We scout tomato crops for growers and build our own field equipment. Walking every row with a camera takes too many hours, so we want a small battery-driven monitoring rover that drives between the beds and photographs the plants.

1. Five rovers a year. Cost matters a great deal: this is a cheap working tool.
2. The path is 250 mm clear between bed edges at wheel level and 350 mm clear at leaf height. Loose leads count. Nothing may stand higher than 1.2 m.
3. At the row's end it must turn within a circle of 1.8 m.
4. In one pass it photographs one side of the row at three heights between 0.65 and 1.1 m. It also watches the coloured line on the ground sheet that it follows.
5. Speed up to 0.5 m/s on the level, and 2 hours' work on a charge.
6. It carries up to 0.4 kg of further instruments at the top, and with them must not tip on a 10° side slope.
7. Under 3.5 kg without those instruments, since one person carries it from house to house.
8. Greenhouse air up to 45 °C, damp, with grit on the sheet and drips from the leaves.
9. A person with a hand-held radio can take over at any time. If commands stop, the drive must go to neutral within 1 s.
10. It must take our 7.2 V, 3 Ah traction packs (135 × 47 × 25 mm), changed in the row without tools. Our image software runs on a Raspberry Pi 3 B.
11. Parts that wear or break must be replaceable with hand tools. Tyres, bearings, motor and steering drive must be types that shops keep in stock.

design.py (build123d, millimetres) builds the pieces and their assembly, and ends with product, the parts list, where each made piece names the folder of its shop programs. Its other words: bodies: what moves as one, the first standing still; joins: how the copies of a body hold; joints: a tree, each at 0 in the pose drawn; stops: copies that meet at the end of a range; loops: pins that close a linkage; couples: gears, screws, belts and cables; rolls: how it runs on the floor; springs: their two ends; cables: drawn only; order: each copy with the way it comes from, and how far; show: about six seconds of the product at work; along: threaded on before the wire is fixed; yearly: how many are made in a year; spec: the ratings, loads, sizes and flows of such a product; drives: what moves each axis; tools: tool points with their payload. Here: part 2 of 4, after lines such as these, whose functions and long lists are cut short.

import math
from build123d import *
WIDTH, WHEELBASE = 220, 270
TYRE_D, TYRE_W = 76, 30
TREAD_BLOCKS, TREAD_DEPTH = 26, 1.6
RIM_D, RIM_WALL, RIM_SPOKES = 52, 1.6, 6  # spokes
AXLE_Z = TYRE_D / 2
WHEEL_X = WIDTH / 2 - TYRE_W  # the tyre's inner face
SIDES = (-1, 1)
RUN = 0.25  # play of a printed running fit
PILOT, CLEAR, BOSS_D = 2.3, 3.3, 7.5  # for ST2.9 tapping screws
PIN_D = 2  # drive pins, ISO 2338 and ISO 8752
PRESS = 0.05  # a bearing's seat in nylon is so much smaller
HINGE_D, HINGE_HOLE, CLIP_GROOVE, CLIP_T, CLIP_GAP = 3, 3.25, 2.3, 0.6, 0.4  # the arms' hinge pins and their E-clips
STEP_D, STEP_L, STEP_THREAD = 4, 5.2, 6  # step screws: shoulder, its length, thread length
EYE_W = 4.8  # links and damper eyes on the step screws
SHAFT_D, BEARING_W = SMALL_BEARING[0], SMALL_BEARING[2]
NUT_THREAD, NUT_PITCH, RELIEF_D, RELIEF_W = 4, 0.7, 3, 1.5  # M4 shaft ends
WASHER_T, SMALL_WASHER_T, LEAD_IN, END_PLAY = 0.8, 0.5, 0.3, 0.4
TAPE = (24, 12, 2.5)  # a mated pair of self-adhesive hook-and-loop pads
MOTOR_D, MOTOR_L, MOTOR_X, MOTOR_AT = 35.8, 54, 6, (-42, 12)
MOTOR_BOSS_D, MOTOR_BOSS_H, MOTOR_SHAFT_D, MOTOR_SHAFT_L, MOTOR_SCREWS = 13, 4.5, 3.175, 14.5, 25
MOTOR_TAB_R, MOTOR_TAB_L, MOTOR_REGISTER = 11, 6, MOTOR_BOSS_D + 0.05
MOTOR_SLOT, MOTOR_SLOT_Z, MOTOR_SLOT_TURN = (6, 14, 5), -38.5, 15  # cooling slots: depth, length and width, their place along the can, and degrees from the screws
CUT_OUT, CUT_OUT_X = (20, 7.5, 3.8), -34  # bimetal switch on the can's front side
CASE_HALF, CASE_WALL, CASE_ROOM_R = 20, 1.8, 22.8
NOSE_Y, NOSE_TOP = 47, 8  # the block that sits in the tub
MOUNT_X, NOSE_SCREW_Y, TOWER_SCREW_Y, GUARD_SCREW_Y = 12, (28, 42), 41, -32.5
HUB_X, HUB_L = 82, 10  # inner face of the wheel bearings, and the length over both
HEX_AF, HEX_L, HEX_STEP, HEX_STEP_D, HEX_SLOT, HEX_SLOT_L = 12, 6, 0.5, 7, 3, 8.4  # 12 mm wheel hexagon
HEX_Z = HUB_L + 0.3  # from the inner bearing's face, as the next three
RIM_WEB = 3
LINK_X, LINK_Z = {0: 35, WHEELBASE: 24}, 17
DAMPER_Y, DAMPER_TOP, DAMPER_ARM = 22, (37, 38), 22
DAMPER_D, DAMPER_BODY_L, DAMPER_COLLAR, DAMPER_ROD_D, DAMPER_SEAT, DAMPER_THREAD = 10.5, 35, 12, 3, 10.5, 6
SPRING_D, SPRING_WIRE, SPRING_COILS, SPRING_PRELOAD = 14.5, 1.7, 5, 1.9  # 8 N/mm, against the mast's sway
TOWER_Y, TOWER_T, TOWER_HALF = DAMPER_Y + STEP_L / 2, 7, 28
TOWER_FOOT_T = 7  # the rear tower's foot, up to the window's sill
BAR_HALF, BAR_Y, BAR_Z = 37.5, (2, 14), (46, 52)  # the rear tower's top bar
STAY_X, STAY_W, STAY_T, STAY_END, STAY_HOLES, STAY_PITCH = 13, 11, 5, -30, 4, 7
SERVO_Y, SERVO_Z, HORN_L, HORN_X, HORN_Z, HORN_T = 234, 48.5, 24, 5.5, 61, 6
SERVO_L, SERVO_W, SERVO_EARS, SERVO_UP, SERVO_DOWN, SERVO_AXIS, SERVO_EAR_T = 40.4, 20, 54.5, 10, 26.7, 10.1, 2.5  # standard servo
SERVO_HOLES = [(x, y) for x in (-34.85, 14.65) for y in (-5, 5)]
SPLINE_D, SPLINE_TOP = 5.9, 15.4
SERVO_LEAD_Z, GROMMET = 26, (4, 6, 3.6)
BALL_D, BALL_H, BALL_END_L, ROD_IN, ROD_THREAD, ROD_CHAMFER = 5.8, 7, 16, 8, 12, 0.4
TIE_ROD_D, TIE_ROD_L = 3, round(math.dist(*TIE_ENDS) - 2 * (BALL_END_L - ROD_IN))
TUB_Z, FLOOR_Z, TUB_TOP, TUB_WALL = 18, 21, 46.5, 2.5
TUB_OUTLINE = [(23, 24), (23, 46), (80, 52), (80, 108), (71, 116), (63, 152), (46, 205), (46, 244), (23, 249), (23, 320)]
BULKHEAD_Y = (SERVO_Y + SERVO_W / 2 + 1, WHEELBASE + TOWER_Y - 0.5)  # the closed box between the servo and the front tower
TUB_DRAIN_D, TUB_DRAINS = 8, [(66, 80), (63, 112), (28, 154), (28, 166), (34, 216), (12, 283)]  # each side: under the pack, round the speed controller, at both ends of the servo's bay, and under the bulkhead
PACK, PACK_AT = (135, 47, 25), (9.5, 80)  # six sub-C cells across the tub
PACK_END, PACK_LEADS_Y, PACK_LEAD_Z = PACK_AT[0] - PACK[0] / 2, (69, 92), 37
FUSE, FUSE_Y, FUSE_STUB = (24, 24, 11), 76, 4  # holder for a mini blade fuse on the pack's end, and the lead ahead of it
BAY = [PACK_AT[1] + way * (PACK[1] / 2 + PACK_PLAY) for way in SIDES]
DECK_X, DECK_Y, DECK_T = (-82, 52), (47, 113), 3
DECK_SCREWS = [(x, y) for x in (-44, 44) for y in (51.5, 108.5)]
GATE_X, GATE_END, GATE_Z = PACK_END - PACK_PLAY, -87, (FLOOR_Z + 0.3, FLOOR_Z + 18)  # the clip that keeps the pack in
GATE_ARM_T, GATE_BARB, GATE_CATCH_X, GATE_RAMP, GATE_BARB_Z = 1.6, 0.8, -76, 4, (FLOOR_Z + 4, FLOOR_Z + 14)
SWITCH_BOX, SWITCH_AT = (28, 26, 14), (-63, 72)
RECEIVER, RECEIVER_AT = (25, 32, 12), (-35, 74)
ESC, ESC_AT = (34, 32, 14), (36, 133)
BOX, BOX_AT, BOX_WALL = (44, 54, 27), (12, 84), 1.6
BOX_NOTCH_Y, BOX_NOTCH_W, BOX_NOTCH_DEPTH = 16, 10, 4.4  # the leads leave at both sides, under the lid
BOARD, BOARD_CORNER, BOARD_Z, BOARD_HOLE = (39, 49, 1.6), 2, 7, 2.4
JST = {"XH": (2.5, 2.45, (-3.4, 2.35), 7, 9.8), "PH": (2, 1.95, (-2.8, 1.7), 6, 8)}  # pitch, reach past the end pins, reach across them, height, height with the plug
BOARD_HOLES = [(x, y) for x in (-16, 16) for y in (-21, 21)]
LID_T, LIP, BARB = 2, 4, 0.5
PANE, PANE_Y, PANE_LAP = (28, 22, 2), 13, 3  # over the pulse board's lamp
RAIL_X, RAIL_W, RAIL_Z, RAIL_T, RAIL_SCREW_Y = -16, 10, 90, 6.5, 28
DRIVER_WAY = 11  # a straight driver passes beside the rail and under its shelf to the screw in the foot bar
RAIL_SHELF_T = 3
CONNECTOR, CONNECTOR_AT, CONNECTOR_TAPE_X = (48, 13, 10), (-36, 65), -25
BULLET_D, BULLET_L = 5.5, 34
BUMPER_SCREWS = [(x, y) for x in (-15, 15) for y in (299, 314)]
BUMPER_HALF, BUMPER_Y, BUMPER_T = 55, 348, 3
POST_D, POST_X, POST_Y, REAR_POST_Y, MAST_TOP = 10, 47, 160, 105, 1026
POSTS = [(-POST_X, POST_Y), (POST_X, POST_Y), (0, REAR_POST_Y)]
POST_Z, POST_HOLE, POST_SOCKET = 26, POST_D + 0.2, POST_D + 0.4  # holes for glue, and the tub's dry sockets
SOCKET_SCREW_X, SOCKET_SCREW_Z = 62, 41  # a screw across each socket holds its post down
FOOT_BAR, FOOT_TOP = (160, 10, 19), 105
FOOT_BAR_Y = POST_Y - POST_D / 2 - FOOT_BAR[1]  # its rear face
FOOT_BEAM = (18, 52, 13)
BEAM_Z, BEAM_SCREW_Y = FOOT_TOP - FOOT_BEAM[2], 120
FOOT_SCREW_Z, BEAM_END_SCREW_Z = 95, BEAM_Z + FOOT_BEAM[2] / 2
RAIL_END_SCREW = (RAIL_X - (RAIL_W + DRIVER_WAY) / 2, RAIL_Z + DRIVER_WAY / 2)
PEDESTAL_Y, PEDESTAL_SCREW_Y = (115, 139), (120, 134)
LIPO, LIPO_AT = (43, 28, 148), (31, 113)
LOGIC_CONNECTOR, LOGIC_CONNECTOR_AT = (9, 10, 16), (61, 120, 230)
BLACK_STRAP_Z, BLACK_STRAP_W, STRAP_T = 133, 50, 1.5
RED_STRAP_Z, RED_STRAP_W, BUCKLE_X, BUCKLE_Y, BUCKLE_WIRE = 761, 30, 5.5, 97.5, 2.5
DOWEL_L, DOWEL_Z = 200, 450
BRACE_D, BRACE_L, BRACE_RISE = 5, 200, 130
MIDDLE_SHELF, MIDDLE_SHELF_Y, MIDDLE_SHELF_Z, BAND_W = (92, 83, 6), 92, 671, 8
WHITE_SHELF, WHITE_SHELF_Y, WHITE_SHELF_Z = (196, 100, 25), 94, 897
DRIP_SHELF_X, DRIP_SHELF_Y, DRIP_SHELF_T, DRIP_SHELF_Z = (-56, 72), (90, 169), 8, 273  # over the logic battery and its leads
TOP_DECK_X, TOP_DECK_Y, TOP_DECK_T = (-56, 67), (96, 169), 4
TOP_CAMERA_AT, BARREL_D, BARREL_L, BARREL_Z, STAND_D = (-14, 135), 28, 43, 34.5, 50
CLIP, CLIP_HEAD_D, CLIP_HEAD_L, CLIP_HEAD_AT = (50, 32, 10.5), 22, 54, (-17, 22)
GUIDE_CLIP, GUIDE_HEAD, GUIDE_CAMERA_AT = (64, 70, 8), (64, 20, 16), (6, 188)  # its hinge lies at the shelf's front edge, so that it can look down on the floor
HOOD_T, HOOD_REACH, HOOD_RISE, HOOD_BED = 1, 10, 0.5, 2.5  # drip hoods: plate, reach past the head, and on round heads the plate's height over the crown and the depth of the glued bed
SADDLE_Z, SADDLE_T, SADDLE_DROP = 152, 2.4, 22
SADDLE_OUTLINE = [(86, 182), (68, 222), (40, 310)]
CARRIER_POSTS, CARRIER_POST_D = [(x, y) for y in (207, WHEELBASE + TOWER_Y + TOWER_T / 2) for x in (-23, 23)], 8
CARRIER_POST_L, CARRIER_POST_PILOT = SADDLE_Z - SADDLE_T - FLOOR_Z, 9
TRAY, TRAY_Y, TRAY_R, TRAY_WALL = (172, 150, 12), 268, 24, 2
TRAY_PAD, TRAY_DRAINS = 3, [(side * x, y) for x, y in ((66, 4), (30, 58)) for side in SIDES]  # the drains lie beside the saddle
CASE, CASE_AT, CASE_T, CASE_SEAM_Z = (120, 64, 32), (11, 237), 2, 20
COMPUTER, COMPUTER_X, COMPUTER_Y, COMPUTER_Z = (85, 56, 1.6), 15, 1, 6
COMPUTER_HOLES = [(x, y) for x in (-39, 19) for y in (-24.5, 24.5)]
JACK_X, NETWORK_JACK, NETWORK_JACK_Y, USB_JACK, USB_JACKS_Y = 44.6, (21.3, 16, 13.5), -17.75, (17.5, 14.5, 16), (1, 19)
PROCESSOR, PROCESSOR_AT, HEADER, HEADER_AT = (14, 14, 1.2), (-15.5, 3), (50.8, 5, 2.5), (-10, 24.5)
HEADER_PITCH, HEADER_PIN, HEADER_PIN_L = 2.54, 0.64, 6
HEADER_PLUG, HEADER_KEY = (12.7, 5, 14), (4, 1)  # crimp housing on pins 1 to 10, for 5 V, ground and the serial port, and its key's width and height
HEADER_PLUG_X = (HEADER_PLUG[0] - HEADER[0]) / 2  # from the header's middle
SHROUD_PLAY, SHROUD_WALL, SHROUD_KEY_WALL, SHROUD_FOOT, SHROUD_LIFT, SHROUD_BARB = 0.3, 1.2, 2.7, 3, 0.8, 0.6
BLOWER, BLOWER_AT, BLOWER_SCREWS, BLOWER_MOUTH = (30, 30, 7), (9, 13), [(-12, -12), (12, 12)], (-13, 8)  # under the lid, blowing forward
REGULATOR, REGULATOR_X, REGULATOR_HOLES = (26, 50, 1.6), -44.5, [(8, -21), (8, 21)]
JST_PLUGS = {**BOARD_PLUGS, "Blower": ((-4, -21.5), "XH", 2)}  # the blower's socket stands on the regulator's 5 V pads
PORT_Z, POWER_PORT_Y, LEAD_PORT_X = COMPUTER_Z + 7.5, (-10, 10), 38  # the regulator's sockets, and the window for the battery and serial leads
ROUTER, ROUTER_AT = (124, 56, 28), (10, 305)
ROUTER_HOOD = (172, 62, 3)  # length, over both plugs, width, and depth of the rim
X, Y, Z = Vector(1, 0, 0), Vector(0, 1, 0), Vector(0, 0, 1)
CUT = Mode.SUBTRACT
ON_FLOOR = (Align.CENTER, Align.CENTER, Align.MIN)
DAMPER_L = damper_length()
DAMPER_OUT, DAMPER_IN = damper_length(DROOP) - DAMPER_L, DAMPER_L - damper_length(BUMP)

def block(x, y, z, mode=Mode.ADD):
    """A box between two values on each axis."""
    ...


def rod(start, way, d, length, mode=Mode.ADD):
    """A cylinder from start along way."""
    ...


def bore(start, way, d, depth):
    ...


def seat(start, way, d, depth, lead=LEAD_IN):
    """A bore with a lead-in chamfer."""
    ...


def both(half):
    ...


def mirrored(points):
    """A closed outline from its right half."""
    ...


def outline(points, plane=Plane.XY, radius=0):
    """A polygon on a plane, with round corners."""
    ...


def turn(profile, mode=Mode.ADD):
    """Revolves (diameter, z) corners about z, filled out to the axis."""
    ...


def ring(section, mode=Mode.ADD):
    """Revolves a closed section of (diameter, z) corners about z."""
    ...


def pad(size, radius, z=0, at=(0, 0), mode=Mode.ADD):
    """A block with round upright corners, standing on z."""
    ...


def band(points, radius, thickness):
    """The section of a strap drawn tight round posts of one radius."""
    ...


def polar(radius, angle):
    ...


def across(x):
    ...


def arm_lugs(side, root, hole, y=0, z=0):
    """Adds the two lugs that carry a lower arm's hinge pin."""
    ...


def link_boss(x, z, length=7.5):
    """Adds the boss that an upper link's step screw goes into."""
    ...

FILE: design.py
def tower_plate(foot):
    """Adds a shock tower's plate from the height foot, with a wing and a boss for each damper."""
    x, z = DAMPER_TOP
    extrude(outline(mirrored([(CASE_HALF, foot), (CASE_HALF, NOSE_TOP + 2), (TOWER_HALF, LINK_Z - 3.5), (TOWER_HALF, z - 6), (x, z - 3.5),
                              (x, z + 3.5), (TOWER_HALF, z + 5)]), Plane.XZ.offset(-TOWER_Y)), -TOWER_T)
    for side in SIDES:
        rod((side * x, TOWER_Y, z), Y, 7, TOWER_T)
        bore((side * x, TOWER_Y, z), Y, PILOT, TOWER_T)


def make_rear_tower():
    with BuildPart() as tower:
        tower_plate(NOSE_TOP)
        block(both(CASE_HALF), (TOWER_Y, NOSE_Y), (NOSE_TOP, NOSE_TOP + TOWER_FOOT_T))
        window = mirrored([(12, NOSE_TOP + TOWER_FOOT_T), (19, DAMPER_TOP[1] - 14), (19, DAMPER_TOP[1] - 3)])
        extrude(outline(window, Plane.XZ.offset(-TOWER_Y), 3), -TOWER_T, mode=CUT)
        block(both(BAR_HALF), BAR_Y, BAR_Z)
        fillet(tower.edges().filter_by(Axis.X).group_by(Axis.Z)[-1], 1.5)
        rod((RAIL_X, RAIL_SCREW_Y, DAMPER_TOP[1]), Z, 6.8, RAIL_Z - AXLE_Z - DAMPER_TOP[1])
        bore((RAIL_X, RAIL_SCREW_Y, RAIL_Z - AXLE_Z), -Z, PILOT, 8)
        for side in SIDES:
            cheek = (side * (TOWER_HALF - 6), side * TOWER_HALF)
            extrude(outline([(BAR_Y[0], BAR_Z[0]), (BAR_Y[1], DAMPER_TOP[1] - 1), (TOWER_Y + 1, DAMPER_TOP[1] - 3), (TOWER_Y + 1, DAMPER_TOP[1] + 5),
                             (BAR_Y[1], BAR_Z[0] + 1)], across(cheek[0])), side * 6)
            block(cheek, (9.5, TOWER_Y), (LINK_Z - 3, LINK_Z + 3))
            block((cheek[0], side * LINK_X[0]), (9.5, 13.5), (LINK_Z - 3, LINK_Z + 3))
            link_boss(side * LINK_X[0], LINK_Z, 13.5 - STEP_L / 2)
            pad((STAY_W, BAR_Y[0] + 3 - STAY_END, STAY_T), 2, BAR_Z[1] - STAY_T, (side * STAY_X, (STAY_END + BAR_Y[0] + 3) / 2))
            for k in range(STAY_HOLES):
                bore((side * STAY_X, STAY_END + 5 + k * STAY_PITCH, BAR_Z[1]), -Z, 3, STAY_T)
            bore((side * MOUNT_X, TOWER_SCREW_Y, NOSE_TOP), Z, CLEAR, TOWER_FOOT_T)
            bore((side * (BAR_HALF - 4.5), sum(BAR_Y) / 2, BAR_Z[1]), -Z, 3, BAR_Z[1] - BAR_Z[0])
    return tower.part


def make_front_tower():
    foot, top = FLOOR_Z - AXLE_Z, SADDLE_Z - SADDLE_T - AXLE_Z
    with BuildPart() as tower:
        tower_plate(foot)
        block(both(CASE_HALF), (TOWER_Y, TUB_OUTLINE[-1][1] - WHEELBASE - 1), (foot, foot + 10))
        for x, y in CARRIER_POSTS[2:]:
            rod((x, y - WHEELBASE, DAMPER_TOP[1]), Z, TOWER_T + 1, top - DAMPER_TOP[1])
            bore((x, y - WHEELBASE, top), -Z, PILOT, CARRIER_POST_PILOT + 2)
        for side in SIDES:
            link_boss(side * LINK_X[WHEELBASE], LINK_Z, TOWER_Y + 1 - STEP_L / 2)
        for x, y in BUMPER_SCREWS:
            bore((x, y - WHEELBASE, foot), Z, PILOT, 8.5)
    return tower.part


def make_rim():
    """Its inner edge lies on z = 0."""
    web, barrel = HUB_X + HEX_Z + HEX_L - WHEEL_X, RIM_D - 2 * RIM_WALL
    with BuildPart() as rim:
        ring([(barrel, 0), (RIM_D - 1, 0), (RIM_D, 1), (RIM_D, TYRE_W - 1.5), (RIM_D + 4, TYRE_W - 1.5), (RIM_D + 4, TYRE_W + 0.5),
              (barrel, TYRE_W + 0.5), (barrel, web + 8), (22, web + RIM_WEB),
              (0, web + RIM_WEB), (0, web - 4.5), (18, web - 4.5), (18, web), (22, web), (barrel - 3, web + 7 - RIM_WEB), (barrel, web + 7 - RIM_WEB)])
        with PolarLocations(17.5, RIM_SPOKES):
            Cylinder(5, TYRE_W, align=ON_FLOOR, mode=CUT)
        with BuildSketch(Plane.XY.offset(web)):
            RegularPolygon(HEX_AF / 2 + 0.1, 6, major_radius=False)
        extrude(amount=-5, mode=CUT)
        bore((0, 0, web), Z, SHAFT_D + 0.2, RIM_WEB)
    return rim.part


# ---------------------------------------------------------------- chassis


def make_tub():
    half, nose, tower = TUB_OUTLINE[2][0], TUB_OUTLINE[-1][0], WHEELBASE + TOWER_Y + TOWER_T
    plan = outline(mirrored(TUB_OUTLINE), Plane.XY.offset(TUB_Z), 4)
    with BuildPart() as tub:
        extrude(plan, TUB_TOP - TUB_Z)
        chamfer(tub.faces().sort_by(Axis.Z)[0].edges(), 1.2)
        extrude(Pos(0, 0, FLOOR_Z - TUB_Z) * offset(plan, -TUB_WALL, mode=Mode.PRIVATE), TUB_TOP, mode=CUT)
        block(both(CASE_HALF + 0.3), (0, NOSE_Y + 1), (FLOOR_Z, TUB_TOP), CUT)  # open for the gearbox
        block(both(half), (0, TOWER_Y + TOWER_T + 1), (FLOOR_Z + 8, TUB_TOP), CUT)
        extrude(outline([(tower, TUB_TOP), (tower + 10, FLOOR_Z + 8), (330, FLOOR_Z + 8), (330, TUB_TOP)], across(0)), half, both=True, mode=CUT)  # low nose
        block(both(CASE_HALF + 0.3), (WHEELBASE + TOWER_Y, 330), (FLOOR_Z, TUB_TOP), CUT)
        block(both(nose), BULKHEAD_Y, (FLOOR_Z, TUB_TOP))  # the bulkhead keeps the nose from twisting; its two drains let the powder out
        block(both(nose - TUB_WALL), (BULKHEAD_Y[0] + TUB_WALL, BULKHEAD_Y[1] - TUB_WALL), (FLOOR_Z, TUB_TOP - TUB_WALL), CUT)
        for side in SIDES:  # the wedges behind the battery bay are filled, so that they hold no water
            wedge = [(DECK_SCREWS[-1][0], DECK_SCREWS[0][1] - 2), (half - 4, BAY[0] - 3), (half - 4, BAY[0]), (DECK_SCREWS[-1][0], BAY[0])]
            extrude(outline([(side * x, y) for x, y in wedge], Plane.XY.offset(FLOOR_Z)), TUB_TOP - FLOOR_Z)
        block(both(DECK_SCREWS[-1][0] - 3), (NOSE_Y + 1, BAY[0]), (FLOOR_Z, TUB_TOP))  # cross beam ahead of the gearbox
        for y, way in zip(BAY, SIDES):  # battery bay
            block(both(half - 1.5), (y, y + way * TUB_WALL), (FLOOR_Z, TUB_TOP))
            block((GATE_CATCH_X - 0.2, GATE_CATCH_X + GATE_RAMP + 1), (y, y + way * (GATE_BARB + 0.4)), (GATE_BARB_Z[0] - 0.8, GATE_BARB_Z[1] + 0.8), CUT)  # catch for the gate
        block((-half, 5 - half), BAY, (FLOOR_Z, TUB_TOP), CUT)  # the pack slides in here, its leads last
        bore((half, PACK_AT[1], FLOOR_Z + PACK[2] / 2), -X, 18, 5)  # a finger pushes it out from here
        for x, y in DECK_SCREWS:
            rod((x, y, FLOOR_Z), Z, BOSS_D, TUB_TOP - FLOOR_Z)
            bore((x, y, TUB_TOP), -Z, PILOT, 8)
        block(both(POST_X + 11), (POST_Y - 1, POST_Y + 1), (FLOOR_Z, FLOOR_Z + 10))  # rib between the mast's sockets
        for x, y in POSTS[:2]:
            screw_at, inward = (math.copysign(SOCKET_SCREW_X, x), y, SOCKET_SCREW_Z), X * -math.copysign(1, x)
            rod((x, y, FLOOR_Z), Z, POST_D + 6, TUB_TOP - FLOOR_Z)
            rod(screw_at, inward, BOSS_D, SOCKET_SCREW_X - POST_X)
            bore(screw_at, inward, CLEAR, SOCKET_SCREW_X - POST_X)
            seat((x, y, TUB_TOP), -Z, POST_SOCKET, TUB_TOP - POST_Z, 0.8)
            bore((x, y, TUB_Z), Z, 4, POST_Z)  # drain
        for x, way in ((SERVO_AXIS - SERVO_L, -1), (SERVO_AXIS, 1)):  # servo posts
            block((x + way * 0.4, x + way * 8.5), (SERVO_Y - SERVO_W / 2, SERVO_Y + SERVO_W / 2), (FLOOR_Z, SERVO_Z))
        for reach, width in ((9, GROMMET[0] + 0.4), (2.3, GROMMET[1] + 1)):  # the servo's lead and its grommet slide down this slot
            block((SERVO_AXIS, SERVO_AXIS + reach), (SERVO_Y - width / 2, SERVO_Y + width / 2), (FLOOR_Z + 1, SERVO_Z), CUT)
        for x, y in SERVO_HOLES:
            bore((x, SERVO_Y + y, SERVO_Z), -Z, PILOT, 8.5)
        for side in SIDES:
            arm_lugs(side, CASE_HALF + 1, HINGE_HOLE, WHEELBASE, AXLE_Z)
        through = [*((side * MOUNT_X, y) for side in SIDES for y in NOSE_SCREW_Y), *BUMPER_SCREWS, *CARRIER_POSTS[:2], *((0, y) for y in PEDESTAL_SCREW_Y)]
        for x, y in through:
            bore((x, y, TUB_Z), Z, CLEAR, FLOOR_Z - TUB_Z)
        for x, y in mirrored(TUB_DRAINS):
            bore((x, y, TUB_Z), Z, TUB_DRAIN_D, FLOOR_Z - TUB_Z)
    return tub.part


def make_bumper():
    root = BUMPER_SCREWS[0][1] - 6
    with BuildPart() as bumper:
        extrude(outline(mirrored([(23, root), (23, BUMPER_Y - 28), (BUMPER_HALF, BUMPER_Y - 22), (BUMPER_HALF, BUMPER_Y - 10), (25, BUMPER_Y)]),
                        radius=5), BUMPER_T)
        block(both(24), (BUMPER_Y - 3, BUMPER_Y), (BUMPER_T, 16))
        fillet(bumper.edges().filter_by(Axis.Y).group_by(Axis.Z)[-1], 6)
        for x, y in BUMPER_SCREWS:
            bore((x, y, 0), Z, CLEAR, BUMPER_T)
    return bumper.part


def make_battery_deck():
    with BuildPart() as deck:
        pad((DECK_X[1] - DECK_X[0], DECK_Y[1] - DECK_Y[0], DECK_T), 4, at=(sum(DECK_X) / 2, sum(DECK_Y) / 2))
        for x, y in DECK_SCREWS:
            bore((x, y, 0), Z, CLEAR, DECK_T)
    return deck.part


def make_battery_gate():
    """A clip behind the pack, in the bay's left end: two fingers pinch its arms together and draw it out."""
    half, back = (BAY[1] - BAY[0]) / 2 - RUN, GATE_X - TUB_WALL
    with BuildPart() as gate:
        block((GATE_END, GATE_X), both(half), GATE_Z)
        block((GATE_END, back), both(half - GATE_ARM_T), GATE_Z, CUT)
        fillet([e for e in gate.edges().filter_by(Axis.Z) if abs(e.center().X - back) < 0.01], 1)
        chamfer(gate.edges().filter_by(Axis.Z).group_by(Axis.X)[-1], 0.8)
        block((back, GATE_X), both(half - 6), (PACK_LEAD_Z - FUSE[2] / 2 - 1, GATE_Z[1]), CUT)  # passes the fuse holder and the leads
        for way in SIDES:
            barb = [(GATE_CATCH_X, half), (GATE_CATCH_X, half + RUN + GATE_BARB), (GATE_CATCH_X + 0.8, half + RUN + GATE_BARB), (GATE_CATCH_X + GATE_RAMP, half)]
            extrude(outline([(x, way * y) for x, y in barb], Plane.XY.offset(GATE_BARB_Z[0])), GATE_BARB_Z[1] - GATE_BARB_Z[0])
            rod((GATE_END + 1.2, way * (half - 0.6), GATE_Z[0]), Z, 2.4, GATE_Z[1] - GATE_Z[0])  # finger grip
    return gate.part


def make_rail():
    """Ties the rear tower to the foot of the mast."""
    with BuildPart() as rail:
        block(both(RAIL_W / 2), (BAR_Y[1] + 1, FOOT_BAR_Y), (0, RAIL_T))
        fillet(rail.edges().filter_by(Axis.Y).group_by(Axis.Z)[-1], 1.2)
        pad((TAPE[0] + 2, CONNECTOR[1], RAIL_SHELF_T), 2, DRIVER_WAY, (CONNECTOR_TAPE_X - RAIL_X - 0.5, CONNECTOR_AT[1]))  # shelf under the battery connector
        pad((RAIL_W - 3, CONNECTOR[1], DRIVER_WAY), 2, 0, (0, CONNECTOR_AT[1]))  # its post
        block((RAIL_END_SCREW[0] - RAIL_X - 4, RAIL_W / 2), (FOOT_BAR_Y - 4, FOOT_BAR_Y), (0, DRIVER_WAY))
        bore((RAIL_END_SCREW[0] - RAIL_X, FOOT_BAR_Y, RAIL_END_SCREW[1] - RAIL_Z), -Y, CLEAR, 4)
        bore((0, RAIL_SCREW_Y, 0), Z, CLEAR, RAIL_T)
    return rail.part


def make_pedestal():
    """Carries the foot beam, and the logic battery on a ledge beside it."""
    half, top = FOOT_BEAM[0] / 2, BEAM_Z - FLOOR_Z
    right, near, far = LIPO_AT[0] + LIPO[0] / 2 + 0.3, LIPO_AT[1] - LIPO[1] / 2, LIPO_AT[1] + LIPO[1] / 2 + 0.3
    with BuildPart() as pedestal:
        block(both(half), PEDESTAL_Y, (0, top))
        block(both(half), (PEDESTAL_Y[0] + 3, PEDESTAL_Y[1] - 3), (12, top - 17), CUT)
        block(both(1.2), PEDESTAL_Y, (0, top))
        block((half, right + 2), (near, far + 2), (top - 3, top))
        block((right, right + 2), (near, far + 2), (top, top + 5))
        block((half + 1, right), (far, far + 2), (top, top + 5))
        extrude(outline([(half, top - 3), (half, top - 25), (right - 4, top - 3)], Plane.XZ.offset(-PEDESTAL_Y[0])), -3)
        for y in PEDESTAL_SCREW_Y:
            bore((0, y, 0), Z, PILOT, 8)
        bore((0, BEAM_SCREW_Y, top), -Z, PILOT, 14)
        bore((*DECK_SCREWS[-1], top), -Z, 7, 3)  # a driver reaches the deck's screw through here
    return pedestal.part


def make_board_box():
    with BuildPart() as box:
        pad(BOX, 2.5)
        pad((BOX[0] - 2 * BOX_WALL, BOX[1] - 2 * BOX_WALL, BOX[2]), 1, BOX_WALL, mode=CUT)
        for x, y in BOARD_HOLES:
            rod((x, y, BOX_WALL), Z, 6, BOARD_Z - BOX_WALL)
            bore((x, y, BOARD_Z), -Z, 1.75, BOARD_Z - 0.8)
        lid_catches(BOX, BOX_WALL)
        lead_notches(BOX[2])
        for way in SIDES:
            bore((way * 10, way * (BOX[1] / 2 - 4), 0), Z, 3, BOX_WALL)  # drain
    return box.part


def lead_notches(top):
    """Cuts the leads' way through both sides of the board box, or of its lid's lip."""
    block(both(BOX[0]), (BOX_NOTCH_Y - BOX_NOTCH_W / 2, BOX_NOTCH_Y + BOX_NOTCH_W / 2), (top - BOX_NOTCH_DEPTH, top), CUT)


def snap_beads(size, wall, z, grow=0, mode=Mode.ADD):
    """Four barbs with a lead-in below, on a lid's lip or, cut a little larger, in its box."""
    for way in SIDES:
        y = way * (size[1] / 2 - wall)
        for x in both(size[0] / 5):
            barb = [(-0.3, -1.1 - grow), (BARB + grow, -0.1 - grow), (BARB + grow, 0.2 + grow), (0, 0.2 + grow), (-0.3, 0.5 + grow)]
            extrude(outline([(y + way * out, z + up) for out, up in barb], across(x)), 3 + 2 * grow, both=True, mode=mode)


def lid_catches(size, wall):
    """Cuts a box's pockets for the barbs, and the notch at which a screwdriver springs the wall and lifts the lid."""
    snap_beads(size, wall, size[2] + 1.2 - LIP, 0.2, CUT)
    block(both(3), (-size[1] / 2, wall - size[1] / 2), (size[2] - 1.2, size[2]), CUT)


def lid_with_lip(size, wall, radius):
    """Adds a lid whose underside lies on z = 0, with a lip that snaps into its box."""
    pad((size[0], size[1], LID_T), radius)
    inside = (size[0] - 2 * wall - 0.3, size[1] - 2 * wall - 0.3)
    pad((*inside, LIP), max(radius - wall, 1), -LIP)
    pad((inside[0] - 2.8, inside[1] - 2.8, LIP), 1, -LIP, mode=CUT)
    snap_beads(size, wall, 1.2 - LIP)


def make_board_box_lid():
    with BuildPart() as lid:
        lid_with_lip(BOX, BOX_WALL, 2.5)
        lead_notches(0)
        pad((PANE[0] - 2 * PANE_LAP, PANE[1] - 2 * PANE_LAP, LID_T), 1.5, at=(0, PANE_Y), mode=CUT)
    return lid.part


def make_lid_pane():
    with BuildPart() as pane:
        pad(PANE, 2)
    return pane.part


def make_pulse_board():
    with BuildPart() as board:
        pad(BOARD, BOARD_CORNER)
        for x, y in BOARD_HOLES:
            bore((x, y, 0), Z, BOARD_HOLE, BOARD[2])
    return board.part


# ---------------------------------------------------------------- mast


def dowel(d, length):
    with BuildPart() as stick:
        rod((0, 0, 0), Z, d, length)
    return stick.part


WOOD_PILOT, WOOD_CLEAR, WOOD_HEAD = 1.8, 2.7, 5.1  # for 2.5 mm wood screws
FRONT_POST_L, REAR_POST_L, FOOT_BAR_Z = MAST_TOP - POST_Z, MAST_TOP - BEAM_Z, FOOT_TOP - FOOT_BAR[2]
# Each hole: where it starts, its way, diameter and depth, and the diameter of its countersink.
FRONT_POST_HOLES = [((0, -POST_D / 2, FOOT_SCREW_Z - POST_Z), Y, WOOD_PILOT, POST_D, 0), ((-POST_D / 2, 0, SOCKET_SCREW_Z - POST_Z), X, PILOT, POST_D, 0)]
FOOT_BAR_HOLES = [
    *(((x, 0, FOOT_SCREW_Z - FOOT_BAR_Z), Y, WOOD_CLEAR, FOOT_BAR[1], WOOD_HEAD) for x in both(POST_X)),
    ((0, FOOT_BAR[1], BEAM_END_SCREW_Z - FOOT_BAR_Z), -Y, WOOD_CLEAR, FOOT_BAR[1], WOOD_HEAD),
    ((RAIL_END_SCREW[0], 0, RAIL_END_SCREW[1] - FOOT_BAR_Z), Y, 2, FOOT_BAR[1], 0),
]
FOOT_BEAM_HOLES = [
    ((0, REAR_POST_Y - FOOT_BAR_Y, 0), Z, POST_HOLE, FOOT_BEAM[2], 0),
    ((0, BEAM_SCREW_Y - FOOT_BAR_Y, 0), Z, CLEAR, FOOT_BEAM[2], 0),
    ((0, 0, BEAM_END_SCREW_Z - BEAM_Z), -Y, WOOD_PILOT, 17, 0),
]
WHITE_SHELF_HOLES = [((*at, 0), Z, POST_HOLE, WHITE_SHELF[2], 0) for at in POSTS]
CARRIER_POST_HOLES = [((0, 0, z), way, PILOT, CARRIER_POST_PILOT + 2, 0) for z, way in ((0, Z), (CARRIER_POST_L, -Z))]


def drill(holes):
    for start, way, d, depth, countersink in holes:
        bore(start, way, d, depth)
        if countersink:
            seat(start, way, d, depth, (countersink - d) / 2)


def make_front_post():
    with BuildPart() as post:
        rod((0, 0, 0), Z, POST_D, FRONT_POST_L)
        drill(FRONT_POST_HOLES)
    return post.part


def make_rear_post():
    return dowel(POST_D, REAR_POST_L)


def make_cross_dowel():
    return dowel(POST_D, DOWEL_L)


def make_brace():
    return dowel(BRACE_D, BRACE_L)


def make_foot_bar():
    with BuildPart() as bar:
        block(both(FOOT_BAR[0] / 2), (0, FOOT_BAR[1]), (0, FOOT_BAR[2]))
        drill(FOOT_BAR_HOLES)
    return bar.part


def make_foot_beam():
    """Its front end, which is screwed to the foot bar, lies on y = 0."""
    with BuildPart() as beam:
        block(both(FOOT_BEAM[0] / 2), (-FOOT_BEAM[1], 0), (0, FOOT_BEAM[2]))
        drill(FOOT_BEAM_HOLES)
    return beam.part


def shelf(x, y, thickness, radius):
    """A plate that the three posts pass through; the origin lies over the rear axle."""
    with BuildPart() as plate:
        pad((x[1] - x[0], y[1] - y[0], thickness), radius, at=(sum(x) / 2, sum(y) / 2))
        for at in POSTS:
            bore((*at, 0), Z, POST_HOLE, thickness)
    return plate.part


def make_middle_shelf():
    return shelf(both(MIDDLE_SHELF[0] / 2), (MIDDLE_SHELF_Y, MIDDLE_SHELF_Y + MIDDLE_SHELF[1]), MIDDLE_SHELF[2], 2)


def make_white_shelf():
    with BuildPart() as slab:
        block(both(WHITE_SHELF[0] / 2), (WHITE_SHELF_Y, WHITE_SHELF_Y + WHITE_SHELF[1]), (0, WHITE_SHELF[2]))
        drill(WHITE_SHELF_HOLES)
    return slab.part


def make_drip_shelf():
    with BuildPart() as slab:
        block(DRIP_SHELF_X, DRIP_SHELF_Y, (0, DRIP_SHELF_T))
        drill([((*at, 0), Z, POST_HOLE, DRIP_SHELF_T, 0) for at in POSTS])
        bore((0, BEAM_SCREW_Y, 0), Z, DRIVER_WAY, DRIP_SHELF_T)  # a long driver reaches the mast's screw through here
    return slab.part


def make_top_camera_hood():
    """Glued along the barrel, whose places it shares."""
    left, crown = 3 - BARREL_L / 2, BARREL_Z + BARREL_D / 2 + HOOD_RISE
    with BuildPart() as hood:
        block((left - 7 - HOOD_REACH, left + BARREL_L), both(BARREL_D / 2 + 1), (crown, crown + HOOD_T))
        block((left + 4, left + BARREL_L - 4), both(7), (crown - HOOD_BED, crown))
        bore((left, 0, BARREL_Z), X, BARREL_D, BARREL_L)
    return hood.part


def make_clip_camera_hood():
    """Glued along the capsule head, whose places it shares."""
    x, z = CLIP_HEAD_AT
    r, half = CLIP_HEAD_D / 2, CLIP_HEAD_L / 2 - 3
    crown = z + r + HOOD_RISE
    with BuildPart() as hood:
        block((x - r - HOOD_REACH, x + r), both(half), (crown, crown + HOOD_T))
        block((x - 6, x + 6), both(half - 6), (crown - HOOD_BED, crown))
        bore((x, -half, z), Y, CLIP_HEAD_D, 2 * half)
    return hood.part


def make_guide_camera_hood():
    """Glued flat on the bar head, whose places it shares."""
    top, front = GUIDE_HEAD_Z + GUIDE_HEAD[2], GUIDE_HEAD_Y + GUIDE_HEAD[1] / 2
    with BuildPart() as hood:
        block(both(GUIDE_HEAD[0] / 2), (front - GUIDE_HEAD[1], front + HOOD_REACH), (top, top + HOOD_T))
    return hood.part


def make_top_deck():
    with BuildPart() as deck:
        add(shelf(TOP_DECK_X, TOP_DECK_Y, TOP_DECK_T, 3))
        for at in FERRITE_SLOTS:
            bore((*at, 0), Z, 4, TOP_DECK_T)  # for the cable tie
    return deck.part


# ---------------------------------------------------------------- carrier


def make_carrier_post():
    with BuildPart() as post:
        rod((0, 0, 0), Z, CARRIER_POST_D, CARRIER_POST_L)
        drill(CARRIER_POST_HOLES)
    return post.part


def make_saddle():
    """Its top lies on z = 0; the skirt is deepest between the posts."""
    plan = outline(mirrored(SADDLE_OUTLINE), radius=4)
    half, rear = SADDLE_OUTLINE[0]
    with BuildPart() as saddle:
        extrude(plan, -SADDLE_DROP)
        extrude(Pos(0, 0, -SADDLE_T) * offset(plan, -SADDLE_T, mode=Mode.PRIVATE), -SADDLE_DROP, mode=CUT)
        extrude(outline([(rear, -7), (WHEELBASE, -SADDLE_DROP), (rear, -SADDLE_DROP)], across(0)), half, both=True, mode=CUT)
        extrude(outline(mirrored([(half - 32, -SADDLE_DROP), (half - 7, -7), (half - 7, 0)]), Plane.XZ.offset(-rear)), -SADDLE_T)
        for x, y in CARRIER_POSTS:
            bore((x, y, 0), -Z, CLEAR, SADDLE_T)
    return saddle.part


def make_tray():
    with BuildPart() as tray:
        with BuildSketch():
            RectangleRounded(TRAY[0] - 12, TRAY[1] - 12, TRAY_R - 6)
        with BuildSketch(Plane.XY.offset(TRAY[2] - 2)):
            RectangleRounded(TRAY[0], TRAY[1], TRAY_R)
        loft(ruled=True)
        pad((TRAY[0], TRAY[1], 2), TRAY_R, TRAY[2] - 2)
        for levels in (((TRAY_WALL, 9), (7, 7.5)), ((7, 5), (TRAY[2], 4))):  # the wall has a step inside
            for z, inset in levels:
                with BuildSketch(Plane.XY.offset(z)):
                    RectangleRounded(TRAY[0] - 2 * inset, TRAY[1] - 2 * inset, TRAY_R - inset)
            loft(ruled=True, mode=CUT)
        for (x, y), size in ((CASE_AT, CASE), (ROUTER_AT, ROUTER)):  # pads for the tape under the two boxes
            for way in SIDES:
                pad((TAPE[1] + 2, TAPE[0] + 4, TRAY_PAD), 2, 0, (x + way * tape_reach(size), y - TRAY_Y))
        for x, y in CARRIER_POSTS:
            bore((x, y - TRAY_Y, 0), Z, CLEAR, TRAY_WALL)
        for at in TRAY_DRAINS:
            bore((*at, 0), Z, 6, TRAY_WALL)
    return tray.part


def make_router_hood():
    """The plate's underside lies on z = 0; drips fall off the rim."""
    length, width, rim = ROUTER_HOOD
    with BuildPart() as hood:
        pad((length, width, rim + HOOD_T), 4, -rim)
        pad((length - 2 * HOOD_T, width - 2 * HOOD_T, rim), 3, -rim, mode=CUT)
    return hood.part


def tape_reach(size):
    """How far from a long box's middle its two pads of tape lie."""
    return size[0] / 2 - 13


def port(middle, plane):
    """A window for a plug; its shoulders slope, so that it prints without support."""
    return outline([(middle + x, PORT_Z + z) for x, z in mirrored([(8.5, -5.5), (8.5, 4), (4.5, 7.5)])], plane)


JACK_NOTCH = (COMPUTER_Y + NETWORK_JACK_Y - NETWORK_JACK[1] / 2 - 0.7, COMPUTER_Y + USB_JACKS_Y[-1] + USB_JACK[1] / 2 + 0.7)


def blower_notch(top):
    """Cuts the way for the blower's air, in the case or in its lid's lip."""
    block([BLOWER_AT[0] + x for x in BLOWER_MOUTH], (BLOWER_AT[1], CASE[1]), (top - BLOWER[2], top), CUT)


def make_computer_case():
    with BuildPart() as case:
        pad(CASE, 5)
        pad((CASE[0] - 2 * CASE_T, CASE[1] - 2 * CASE_T, CASE[2]), 5 - CASE_T, CASE_T, mode=CUT)
        for way in SIDES:  # seam
            y = way * CASE[1] / 2
            extrude(outline([(y, CASE_SEAM_Z - 0.5), (y - way * 0.4, CASE_SEAM_Z), (y, CASE_SEAM_Z + 0.5)], across(0)), CASE[0] / 2, both=True, mode=CUT)
        for x, y in [*((COMPUTER_X + x, COMPUTER_Y + y) for x, y in COMPUTER_HOLES), *((REGULATOR_X + x, y) for x, y in REGULATOR_HOLES)]:
            rod((x, y, CASE_T), Z, 6, COMPUTER_Z - CASE_T)
            bore((x, y, COMPUTER_Z), -Z, 1.75, COMPUTER_Z - 0.6)
        for y in POWER_PORT_Y:
            extrude(port(y, across(-CASE[0] / 2)), 2 * CASE_T, both=True, mode=CUT)
        extrude(port(LEAD_PORT_X, Plane.XZ.offset(CASE[1] / 2)), 2 * CASE_T, both=True, mode=CUT)
        block((CASE[0] / 2 - 5, CASE[0]), JACK_NOTCH, (COMPUTER_Z + 1, CASE[2]), CUT)
        blower_notch(CASE[2])
        with GridLocations(6, 1, 12, 1):  # air comes in through the floor, where no drip does
            Box(2.5, 32, 2 * CASE_T, mode=CUT)
        with GridLocations(6, 1, 6, 1):  # and past the regulator
            with Locations((-36, CASE[1] / 2, 15.5)):
                Box(2, 2 * CASE_T, 6, mode=CUT)
        lid_catches(CASE, CASE_T)
    return case.part


def make_computer_lid():
    with BuildPart() as lid:
        lid_with_lip(CASE, CASE_T, 5)
        chamfer(lid.faces().sort_by(Axis.Z)[-1].edges(), 0.8)
        blower_notch(0)
        over_jacks = COMPUTER_Z + COMPUTER[2] + USB_JACK[2] + 0.8 - CASE[2]
        block((CASE[0] / 2 - CASE_T - 0.5, CASE[0] / 2), (JACK_NOTCH[0] + RUN, JACK_NOTCH[1] - RUN), (over_jacks, 0))  # closes the notch above the jacks
        for x, y in BLOWER_SCREWS:
            bore((BLOWER_AT[0] + x, BLOWER_AT[1] + y, 0), Z, BOARD_HOLE, LID_T)
    return lid.part

SHROUD_HOLES = COMPUTER_HOLES[1::2]  # the two in line with the header


def make_header_shroud():
    """Covers pins 11 to 40, takes the plug in one place and one way round, and latches it. Turned round itself, its thick wall meets the case's.

    The origin is the header's middle on the computer's face.
    """
    length, inside = both(HEADER[0] / 2 + SHROUD_PLAY), HEADER[1] / 2 + SHROUD_PLAY
    outside = (-inside - SHROUD_KEY_WALL, inside + SHROUD_WALL)
    roof, plug_top = HEADER[2] + HEADER_PIN_L + 0.7, HEADER[2] + HEADER_PLUG[2]
    feet = [x - HEADER_AT[0] for x, _ in SHROUD_HOLES]
    key, root = -HEADER[1] / 2 - HEADER_KEY[1], HEADER[2] - SHROUD_PLAY
    with BuildPart() as shroud:
        pad((feet[1] - feet[0] + 7, outside[1] - outside[0], SHROUD_FOOT - SHROUD_LIFT), 2, SHROUD_LIFT, (0, sum(outside) / 2))
        block(length, outside, (SHROUD_FOOT, roof + SHROUD_WALL))
        for x in feet:
            rod((x, 0, 0), Z, 5.5, SHROUD_LIFT)
            bore((x, 0, 0), Z, BOARD_HOLE, SHROUD_FOOT)
        block(length, both(inside), (0, roof), CUT)
        block((length[0], HEADER_PLUG_X + HEADER_PLUG[0] / 2 + SHROUD_PLAY), both(inside), (roof, plug_top), CUT)  # the plug's pocket
        keyway = [HEADER_PLUG_X + x for x in both(HEADER_KEY[0] / 2 + SHROUD_PLAY)]
        block(keyway, (outside[0], 0), (root, plug_top), CUT)
        chamfer([e for e in shroud.edges().filter_by(Axis.X).group_by(Axis.Z)[-1] if abs(abs(e.center().Y) - inside) < 0.01], LEAD_IN)
        catch = [(outside[0], root), (key, root), (key, plug_top + SHROUD_PLAY), (key + SHROUD_BARB, plug_top + SHROUD_PLAY),
                 (key + SHROUD_BARB, plug_top + 0.8), (key - 0.3, plug_top + 3), (key - SHROUD_WALL, plug_top + 3)]
        extrude(outline(catch, across(HEADER_PLUG_X)), HEADER_KEY[0] / 2 - SHROUD_PLAY, both=True)  # lies on the key and hooks over it; a fingernail bends it back
    return shroud.part


# ---------------------------------------------------------------- standard parts


def cross_recess(top, size):
    for x, y in ((size, size / 4), (size / 4, size)):
        block(both(x / 2), both(y / 2), (top - size * 0.45, top), CUT)


def pan_head(d, high):
    turn([(d, 0), (d, high * 0.55), (d * 0.65, high)])
    cross_recess(high, d * 0.5)


def make_tapping_screw(d, length):
    with BuildPart() as screw:
        pan_head(d * 1.9, d * 0.83)
        turn([(d, 0), (d, d * 0.8 - length), (d * 0.2, -length)])
    return screw.part


def make_wood_screw(length, d=2.5):
    with BuildPart() as screw:
        turn([(2 * d, 0), (d, -d / 2), (d, 1.2 * d - length), (0.2, -length)])
        cross_recess(0, d)
    return screw.part


def make_machine_screw(length):
    """ISO 7045, M3."""
    with BuildPart() as screw:
        pan_head(5.6, 2.4)
        rod((0, 0, 0), -Z, 3, length)
    return screw.part


def make_set_screw():
    with BuildPart() as screw:
        turn([(3, 0), (3, -2.65), (2.3, -3)])
        with BuildSketch():
            RegularPolygon(0.75, 6, major_radius=False)
        extrude(amount=-1.2, mode=CUT)
    return screw.part


def make_hinge_pin(grip):
    """A headed pin with a groove for an E-clip."""
    groove, end = -grip - CLIP_GAP, -grip - 2.5
    with BuildPart() as pin:
        turn([(4.4, 1.2), (5, 0.9), (5, 0), (HINGE_D, 0), (HINGE_D, groove), (CLIP_GROOVE, groove), (CLIP_GROOVE, groove - CLIP_T - 0.04),
              (HINGE_D, groove - CLIP_T - 0.04),
              (HINGE_D, end + 0.4), (HINGE_D - 0.8, end)])
    return pin.part


def make_e_clip():
    """DIN 6799, open toward -y."""
    with BuildPart() as clip:
        with BuildSketch():
            Circle(3)
            Circle(CLIP_GROOVE / 2, mode=CUT)
            Polygon((-0.97, 0), (-0.97, -1), (-2, -3), (2, -3), (0.97, -1), (0.97, 0), align=None, mode=CUT)
        extrude(amount=CLIP_T)
    return clip.part


def make_step_screw():
    with BuildPart() as screw:
        pan_head(6.5, 2)
        turn([(STEP_D, 0), (STEP_D, -STEP_L), (2.9, -STEP_L), (2.9, 0.8 - STEP_L - STEP_THREAD), (1.8, -STEP_L - STEP_THREAD)])
    return screw.part


def make_lock_nut():
    with BuildPart() as nut:
        with BuildSketch():
            RegularPolygon(3.5, 6, major_radius=False)
        extrude(amount=3.2)
        turn([(6.6, 3.2), (6.6, 4.5), (5.6, 5)])
        bore((0, 0, 0), Z, NUT_THREAD, 5)
    return nut.part


def make_washer(hole, outside, thickness):
    with BuildPart() as washer:
        rod((0, 0, 0), Z, outside, thickness)
        bore((0, 0, 0), Z, hole, thickness)
    return washer.part


def make_shim(size):
    return make_washer(size[0] + 0.06, *size[1:])


def make_tape():
    with BuildPart() as tape:
        Box(*TAPE, align=ON_FLOOR)
    return tape.part


def make_thin_nut():
    with BuildPart() as nut:
        with BuildSketch():
            RegularPolygon(2.75, 6, major_radius=False)
            Circle(TIE_ROD_D / 2, mode=CUT)
        extrude(amount=1.5)
    return nut.part


def race(size, play):
    """The track of the balls, which keeps the two rings together."""
    return [(size[0] + 2.1, size[2] / 2 - 0.9 - play), (size[0] + 2.1, size[2] / 2 + 0.9 + play),
            (size[0] + 1.3 - 2 * play, size[2] / 2 + 0.4 + play), (size[0] + 1.3 - 2 * play, size[2] / 2 - 0.4 - play)]


def make_bearing_inner(size):
    with BuildPart() as inner:
        rod((0, 0, 0), Z, size[0] + 1.9, size[2])
        for z, way in ((0, Z), (size[2], -Z)):
            seat((0, 0, z), way, size[0], size[2], 0.15)
        ring(race(size, 0.02), CUT)
    return inner.part


def make_bearing_outer(size):
    """The outer ring with its sunk shields."""
    with BuildPart() as shielded:
        inner, rim, outer, width = size[0] + 2, size[1] - 1.6, size[1], size[2]
        ring([(inner, 0.3), (rim, 0.3), (rim, 0), (outer, 0), (outer, width), (rim, width), (rim, width - 0.3), (inner, width - 0.3)])
        ring(race(size, 0))
    return shielded.part


def make_spring_pin():
    """ISO 8752, 2 x 10."""
    with BuildPart() as pin:
        add(make_pin(10))
        bore((0, 0, 0), Z, PIN_D - 0.8, 10)
        block(both(0.12), (0, PIN_D), (0, 10), CUT)
    return pin.part


def make_pin(length, d=PIN_D):
    with BuildPart() as pin:
        rod((0, 0, 0), Z, d, length)
        chamfer(pin.edges().filter_by(GeomType.CIRCLE), d / 10)
    return pin.part


# ---------------------------------------------------------------- bought units of the chassis


def make_tyre():
    """A hollow tyre with four rows of blocks; its inner face lies on z = 0."""
    carcass, w = TYRE_D - 2 * TREAD_DEPTH, TYRE_W
    with BuildPart() as tyre:
        with BuildSketch(Plane.XZ) as section:
            Polygon((RIM_D / 2, 1), (RIM_D / 2 + 3, 0), (TYRE_D / 2, 0), (TYRE_D / 2, w), (RIM_D / 2 + 2.1, w), (RIM_D / 2 + 2.1, w - 1.5),
                    (RIM_D / 2, w - 1.5), align=None)
            fillet(section.vertices().group_by(Axis.X)[-1], 4)
            with Locations((RIM_D / 2 - 4, w / 2)):
                RectangleRounded((carcass - RIM_D) / 2 + 2, w - 7, 3, align=(Align.MIN, Align.CENTER), mode=CUT)
        revolve(axis=Axis.Z)
        rows = [(-1, 7), (8.5, 14.3), (15.7, 21.5), (23, w + 1)]
        for (_, low), (high, _) in zip(rows, rows[1:]):
            ring([(carcass, low), (TYRE_D + 2, low), (TYRE_D + 2, high), (carcass, high)], CUT)
        for k, (low, high) in enumerate(rows):
            with Locations((0, 0, (low + high) / 2)):
                with PolarLocations(carcass / 2 + 2, TREAD_BLOCKS, 90 / TREAD_BLOCKS * (1 + 2 * (k % 2))):
                    Box(4, 2.6, high - low + 1, mode=CUT)
    return tyre.part


def make_motor():
    """The can's face lies on z = 0 and its screws along x."""
    with BuildPart() as motor:
        rod((0, 0, 0), -Z, MOTOR_D, MOTOR_L)
        fillet(motor.edges().filter_by(GeomType.CIRCLE), 1)
        ring([(MOTOR_D - 0.6, -MOTOR_L + 4), (MOTOR_D + 1, -MOTOR_L + 4), (MOTOR_D + 1, -MOTOR_L + 4.5), (MOTOR_D - 0.6, -MOTOR_L + 4.5)], CUT)  # seam of the end cap
        rod((0, 0, 0), Z, MOTOR_BOSS_D, MOTOR_BOSS_H)
        rod((0, 0, -MOTOR_L), -Z, MOTOR_BOSS_D, 3)
        bore((0, 0, MOTOR_BOSS_H), -Z, MOTOR_SHAFT_D + 0.04, 11)
        for side in SIDES:
            block(both(1.8), (side * MOTOR_TAB_R - 0.25, side * MOTOR_TAB_R + 0.25), (-MOTOR_L, -MOTOR_L - MOTOR_TAB_L))
            bore((side * MOTOR_SCREWS / 2, 0, 0), -Z, 3, 6)
            block((side * (MOTOR_D / 2 - 2), side * MOTOR_D), both(4), (-6, -3), CUT)  # vents behind the face
        with Locations((0, 0, MOTOR_SLOT_Z)), PolarLocations(MOTOR_D / 2, 2, MOTOR_SLOT_TURN):
            Box(*MOTOR_SLOT, align=(Align.MAX, Align.CENTER, Align.CENTER), mode=CUT)
    return motor.part


def make_cut_out():
    """Along x on a can whose axis is the x axis, with its bed of heat-conducting epoxy."""
    length, width, high = CUT_OUT
    with BuildPart() as switch:
        block(both(length / 2), (MOTOR_D / 2 - 1, MOTOR_D / 2 + high), both(width / 2))
        fillet(switch.edges().filter_by(Axis.X).group_by(Axis.Y)[-1], 1)
        bore((-length, 0, 0), X, MOTOR_D, 2 * length)
    return switch.part


def make_motor_shaft():
    with BuildPart() as shaft:
        rod((0, 0, MOTOR_SHAFT_L), -Z, MOTOR_SHAFT_D, MOTOR_SHAFT_L + 6)
        block((MOTOR_SHAFT_D / 2 - 0.3, 3), both(3), (MOTOR_BOSS_H + 1, MOTOR_SHAFT_L), CUT)  # flat for the set screw
    return shaft.part


def make_servo_case():
    middle = (SERVO_AXIS - SERVO_L / 2, 0)
    with BuildPart() as case:
        pad((SERVO_L, SERVO_W, SERVO_UP + SERVO_DOWN), 1, -SERVO_DOWN, middle)
        pad((SERVO_EARS, SERVO_W, SERVO_EAR_T), 1.6, 0, middle)
        rod((0, 0, SERVO_UP), Z, 13, 1.6)
        rod((-8, 0, SERVO_UP), Z, 10, 1.6)
        for reach, width in ((GROMMET[0], GROMMET[0]), (1.8, GROMMET[1])):  # the lead's grommet
            block((SERVO_AXIS, SERVO_AXIS + reach), both(width / 2), [SERVO_LEAD_Z - SERVO_Z + z for z in both(GROMMET[2] / 2)])
        bore((0, 0, SERVO_UP + 1.6), -Z, SPLINE_D + 0.1, 4)
        for x, y in SERVO_HOLES:
            bore((x, y, 0), Z, 4.4, SERVO_EAR_T)
    return case.part


def make_servo_output():
    with BuildPart() as output:
        rod((0, 0, SERVO_UP - 2.3), Z, SPLINE_D, SPLINE_TOP - SERVO_UP + 2.3)  # 25-tooth spline
        bore((0, 0, SPLINE_TOP), -Z, 3, 6)
    return output.part


def make_servo_saver():
    """A sprung horn; the underside of its arm lies on z = 0."""
    with BuildPart() as saver:
        rod((0, 0, 0), Z, 16, HORN_T + 3)
        extrude(outline(mirrored([(6, 0), (HORN_X + 4, HORN_L - 3), (HORN_X + 4, HORN_L + 4)]), radius=2), HORN_T + 1)
        bore((0, 0, 0), Z, SPLINE_D, SERVO_Z + SPLINE_TOP - HORN_Z)
        bore((0, 0, 0), Z, CLEAR, HORN_T)
        bore((0, 0, HORN_T), Z, 7, 3)
        for side in SIDES:
            bore((side * HORN_X, HORN_L, 0), Z, PILOT, HORN_T + 1)
    return saver.part


def make_ball_end():
    with BuildPart() as end:
        rod((0, 0, -1.8), Z, 8.6, 3.6)
        block((0, 7), both(2), both(1.8))
        rod((6, 0, 0), X, 5.6, BALL_END_L - 6)
        Sphere(BALL_D / 2 + 0.03, mode=CUT)
        bore((0, 0, -2), Z, BALL_D - 0.8, 4)
        bore((BALL_END_L, 0, 0), -X, TIE_ROD_D, ROD_IN + 1)
    return end.part


def make_pivot_ball():
    with BuildPart() as ball:
        Sphere(BALL_D / 2)
        rod((0, 0, -BALL_H / 2), Z, 4.2, BALL_H)
        bore((0, 0, -BALL_H / 2), Z, 3, BALL_H)
    return ball.part


PISTON_Z, PISTON_T = -24, 2


def make_damper_body():
    """The upper eye lies on the origin; the piston stops at both ends of the bore."""
    with BuildPart() as body:
        turn([(EYE_W, -3), (EYE_W, -5.5), (12, -6), (12, 2 - DAMPER_COLLAR), (SPRING_D + 1, 2 - DAMPER_COLLAR), (SPRING_D + 1, -DAMPER_COLLAR),
              (DAMPER_D, -DAMPER_COLLAR),
              (DAMPER_D, 1 - DAMPER_BODY_L), (DAMPER_D - 2, -DAMPER_BODY_L)])
        rod((0, -EYE_W / 2, 0), Y, 8, EYE_W)
        bore((0, -EYE_W / 2, 0), Y, STEP_D + 0.1, EYE_W)
        bore((0, 0, PISTON_Z - DAMPER_OUT), Z, 8, DAMPER_OUT + PISTON_T + DAMPER_IN)
        bore((0, 0, PISTON_Z), -Z, DAMPER_ROD_D + 0.06, DAMPER_BODY_L)
    return body.part


DAMPER_ROD_END = DAMPER_SEAT + 1.5 - DAMPER_THREAD - DAMPER_L


def make_damper_rod():
    with BuildPart() as piston_rod:
        rod((0, 0, PISTON_Z), Z, 7.9, PISTON_T)
        rod((0, 0, PISTON_Z), -Z, DAMPER_ROD_D, PISTON_Z - DAMPER_ROD_END)
    return piston_rod.part


def make_traction_pack():
    with BuildPart() as pack:
        Box(*PACK, align=ON_FLOOR)
        fillet(pack.edges().filter_by(Axis.X), 9)
        fillet([e for k in (0, -1) for e in pack.faces().sort_by(Axis.X)[k].edges()], 1.5)
    return pack.part


def make_fuse_holder():
    """Its foot lies on x = 0; the lead runs along x beside the foot, and the cap over the fuse pulls off toward -x."""
    with BuildPart() as holder:
        pad(FUSE, 1.5, -FUSE[2] / 2, (-FUSE[0] / 2, 0))
        block((-FUSE_STUB, 0), (-FUSE[1], -3), both(FUSE[2]), CUT)
        for way in SIDES:  # the cap's seam
            block((-12.6, -12), (0, FUSE[1]), (way * (FUSE[2] / 2 - 0.6), way * FUSE[2]), CUT)
    return holder.part


def jst_sizes(name):
    """Half the length of a JST socket, its reach across the pins, its height, and that with its plug."""
    _, series, poles = JST_PLUGS[name]
    pitch, past, *rest = JST[series]
    return pitch * (poles - 1) / 2 + past, *rest


def make_board_socket(name):  # the pins, whose middle lies on the origin, are left out
    half, reach, high, _ = jst_sizes(name)
    with BuildPart() as housing:
        block(both(half), reach, (0, high))
        block(both(half - 0.8), (reach[0] + 0.7 + PRESS, reach[1] - 0.7), (2, high), CUT)
        block(both(half - 2), (0, reach[1]), (3, high), CUT)  # keyway
    return housing.part


def make_board_plug(name):
    half, reach, _, mated = jst_sizes(name)
    with BuildPart() as housing:
        block(both(half - 0.8), (reach[0] + 0.7, reach[1] - 0.7), (2, mated))
        block(both(half - 2.1), (0, reach[1]), (3.5, mated))  # key
        block(both(half), (reach[0] + 0.7, reach[1] - 0.7), (mated - 1, mated))  # finger ledge
    return housing.part


def make_speed_controller():
    with BuildPart() as controller:
        pad(ESC, 2)
        with Locations((0, 4, ESC[2])):
            with GridLocations(4, 1, 7, 1):
                Box(1.5, 20, 8, align=ON_FLOOR)  # heat sink
    return controller.part


def make_switch_box():
    with BuildPart() as box:
        pad(SWITCH_BOX, 1.5)
        pad((14, 7, 1), 0.5, SWITCH_BOX[2] - 1, (2, 5), CUT)  # voltmeter
        for x in (-7, 0, 7):
            rod((x, -8, SWITCH_BOX[2]), Z, 3.5, 1.5)
    return box.part


def make_receiver():
    with BuildPart() as receiver:
        pad(RECEIVER, 1.5)
        pad((10, 8, 5), 0.5, RECEIVER[2] - 5, (-5, 9), CUT)  # sockets of the three channels
    return receiver.part


def make_battery_connector():
    """A keyed two-pole plug in its socket, latched."""
    length, width, high = CONNECTOR
    with BuildPart() as connector:
        Box(*CONNECTOR, align=ON_FLOOR)
        fillet(connector.edges().filter_by(Axis.X).group_by(Axis.Z)[-1], 3)
        block((-3, -2.4), both(width), (high - 0.6, high), CUT)
        block((-10, 6), both(2), (high, high + 1.5))
    return connector.part


def make_logic_connector():
    """A small keyed pair; the leads run along z."""
    with BuildPart() as connector:
        pad(LOGIC_CONNECTOR, 1.5)
        block(both(LOGIC_CONNECTOR[0]), (-LOGIC_CONNECTOR[1], 0.5 - LOGIC_CONNECTOR[1] / 2), (7, 7.5), CUT)
    return connector.part


def make_bullet_connector():
    with BuildPart() as bullet:
        turn([(BULLET_D - 1.5, 0), (BULLET_D - 1, BULLET_L * 0.4), (BULLET_D, BULLET_L * 0.4), (BULLET_D, BULLET_L * 0.7), (BULLET_D - 1.5, BULLET_L)])
        for z, way in ((0, Z), (BULLET_L, -Z)):
            bore((0, 0, z), way, 2.4, 1)
    return bullet.part


# ---------------------------------------------------------------- bought units of the mast and the carrier


def make_logic_pack():
    with BuildPart() as pack:
        pad(LIPO, 4)
        fillet(pack.faces().sort_by(Axis.Z)[-1].edges(), 3)
        pad((LIPO[0], LIPO[1], 1.5), 4, LIPO[2] - 16, mode=CUT)  # the sleeve draws in between the cells and their protection board
        pad((LIPO[0] - 1.6, LIPO[1] - 1.6, 1.5), 3.2, LIPO[2] - 16)
    return pack.part


def make_black_strap():
    x, y, r = LIPO_AT[0] + LIPO[0] / 2, LIPO_AT[1], 4
    near, far = y - LIPO[1] / 2 + r, y + LIPO[1] / 2 - r
    left = x - LIPO[0] + r
    round_post = [(a, REAR_POST_Y + b) for a, b in (polar(POST_D / 2 - r + 0.04, math.radians(k)) for k in (125, 155, 185, 215, 245, 268))]
    with BuildPart() as strap:
        extrude(band([(left, near), (x - r, near), (x - r, far), (left, far), *round_post], r, STRAP_T), BLACK_STRAP_W)
    return strap.part


def make_red_strap():
    """Its ends are folded round the bars of the buckle."""
    with BuildPart() as strap:
        extrude(band(POSTS, POST_D / 2, STRAP_T), RED_STRAP_W)
        block(both(3), (BUCKLE_Y, REAR_POST_Y), (0, RED_STRAP_W), CUT)
        reach = Vector(-POST_X, POST_Y - REAR_POST_Y).normalized()
        out = Vector(-reach.Y, reach.X)
        root = Vector(0, REAR_POST_Y) + out * (POST_D / 2 + 1)
        extrude(outline([tuple(root + reach * a + out * b)[:2] for a, b in ((0, 0), (22, 0), (22, 2.5), (0, 2.5))]), RED_STRAP_W)  # the free end, hooked back
        for side in SIDES:
            rod((side * BUCKLE_X, BUCKLE_Y, 0), Z, 7, RED_STRAP_W)
            bore((side * BUCKLE_X, BUCKLE_Y, 0), Z, BUCKLE_WIRE, RED_STRAP_W)
    return strap.part


def make_buckle():
    with BuildPart() as buckle:
        for side in SIDES:
            rod((side * BUCKLE_X, 0, -1), Z, BUCKLE_WIRE, RED_STRAP_W + 2)
        for z in (-3, RED_STRAP_W):
            pad((2 * BUCKLE_X + 4, 4, 3), 1.5, z)
    return buckle.part


def make_rubber_band():
    with BuildPart() as rubber:
        extrude(band(POSTS, POST_D / 2, 2), -BAND_W)
    return rubber.part
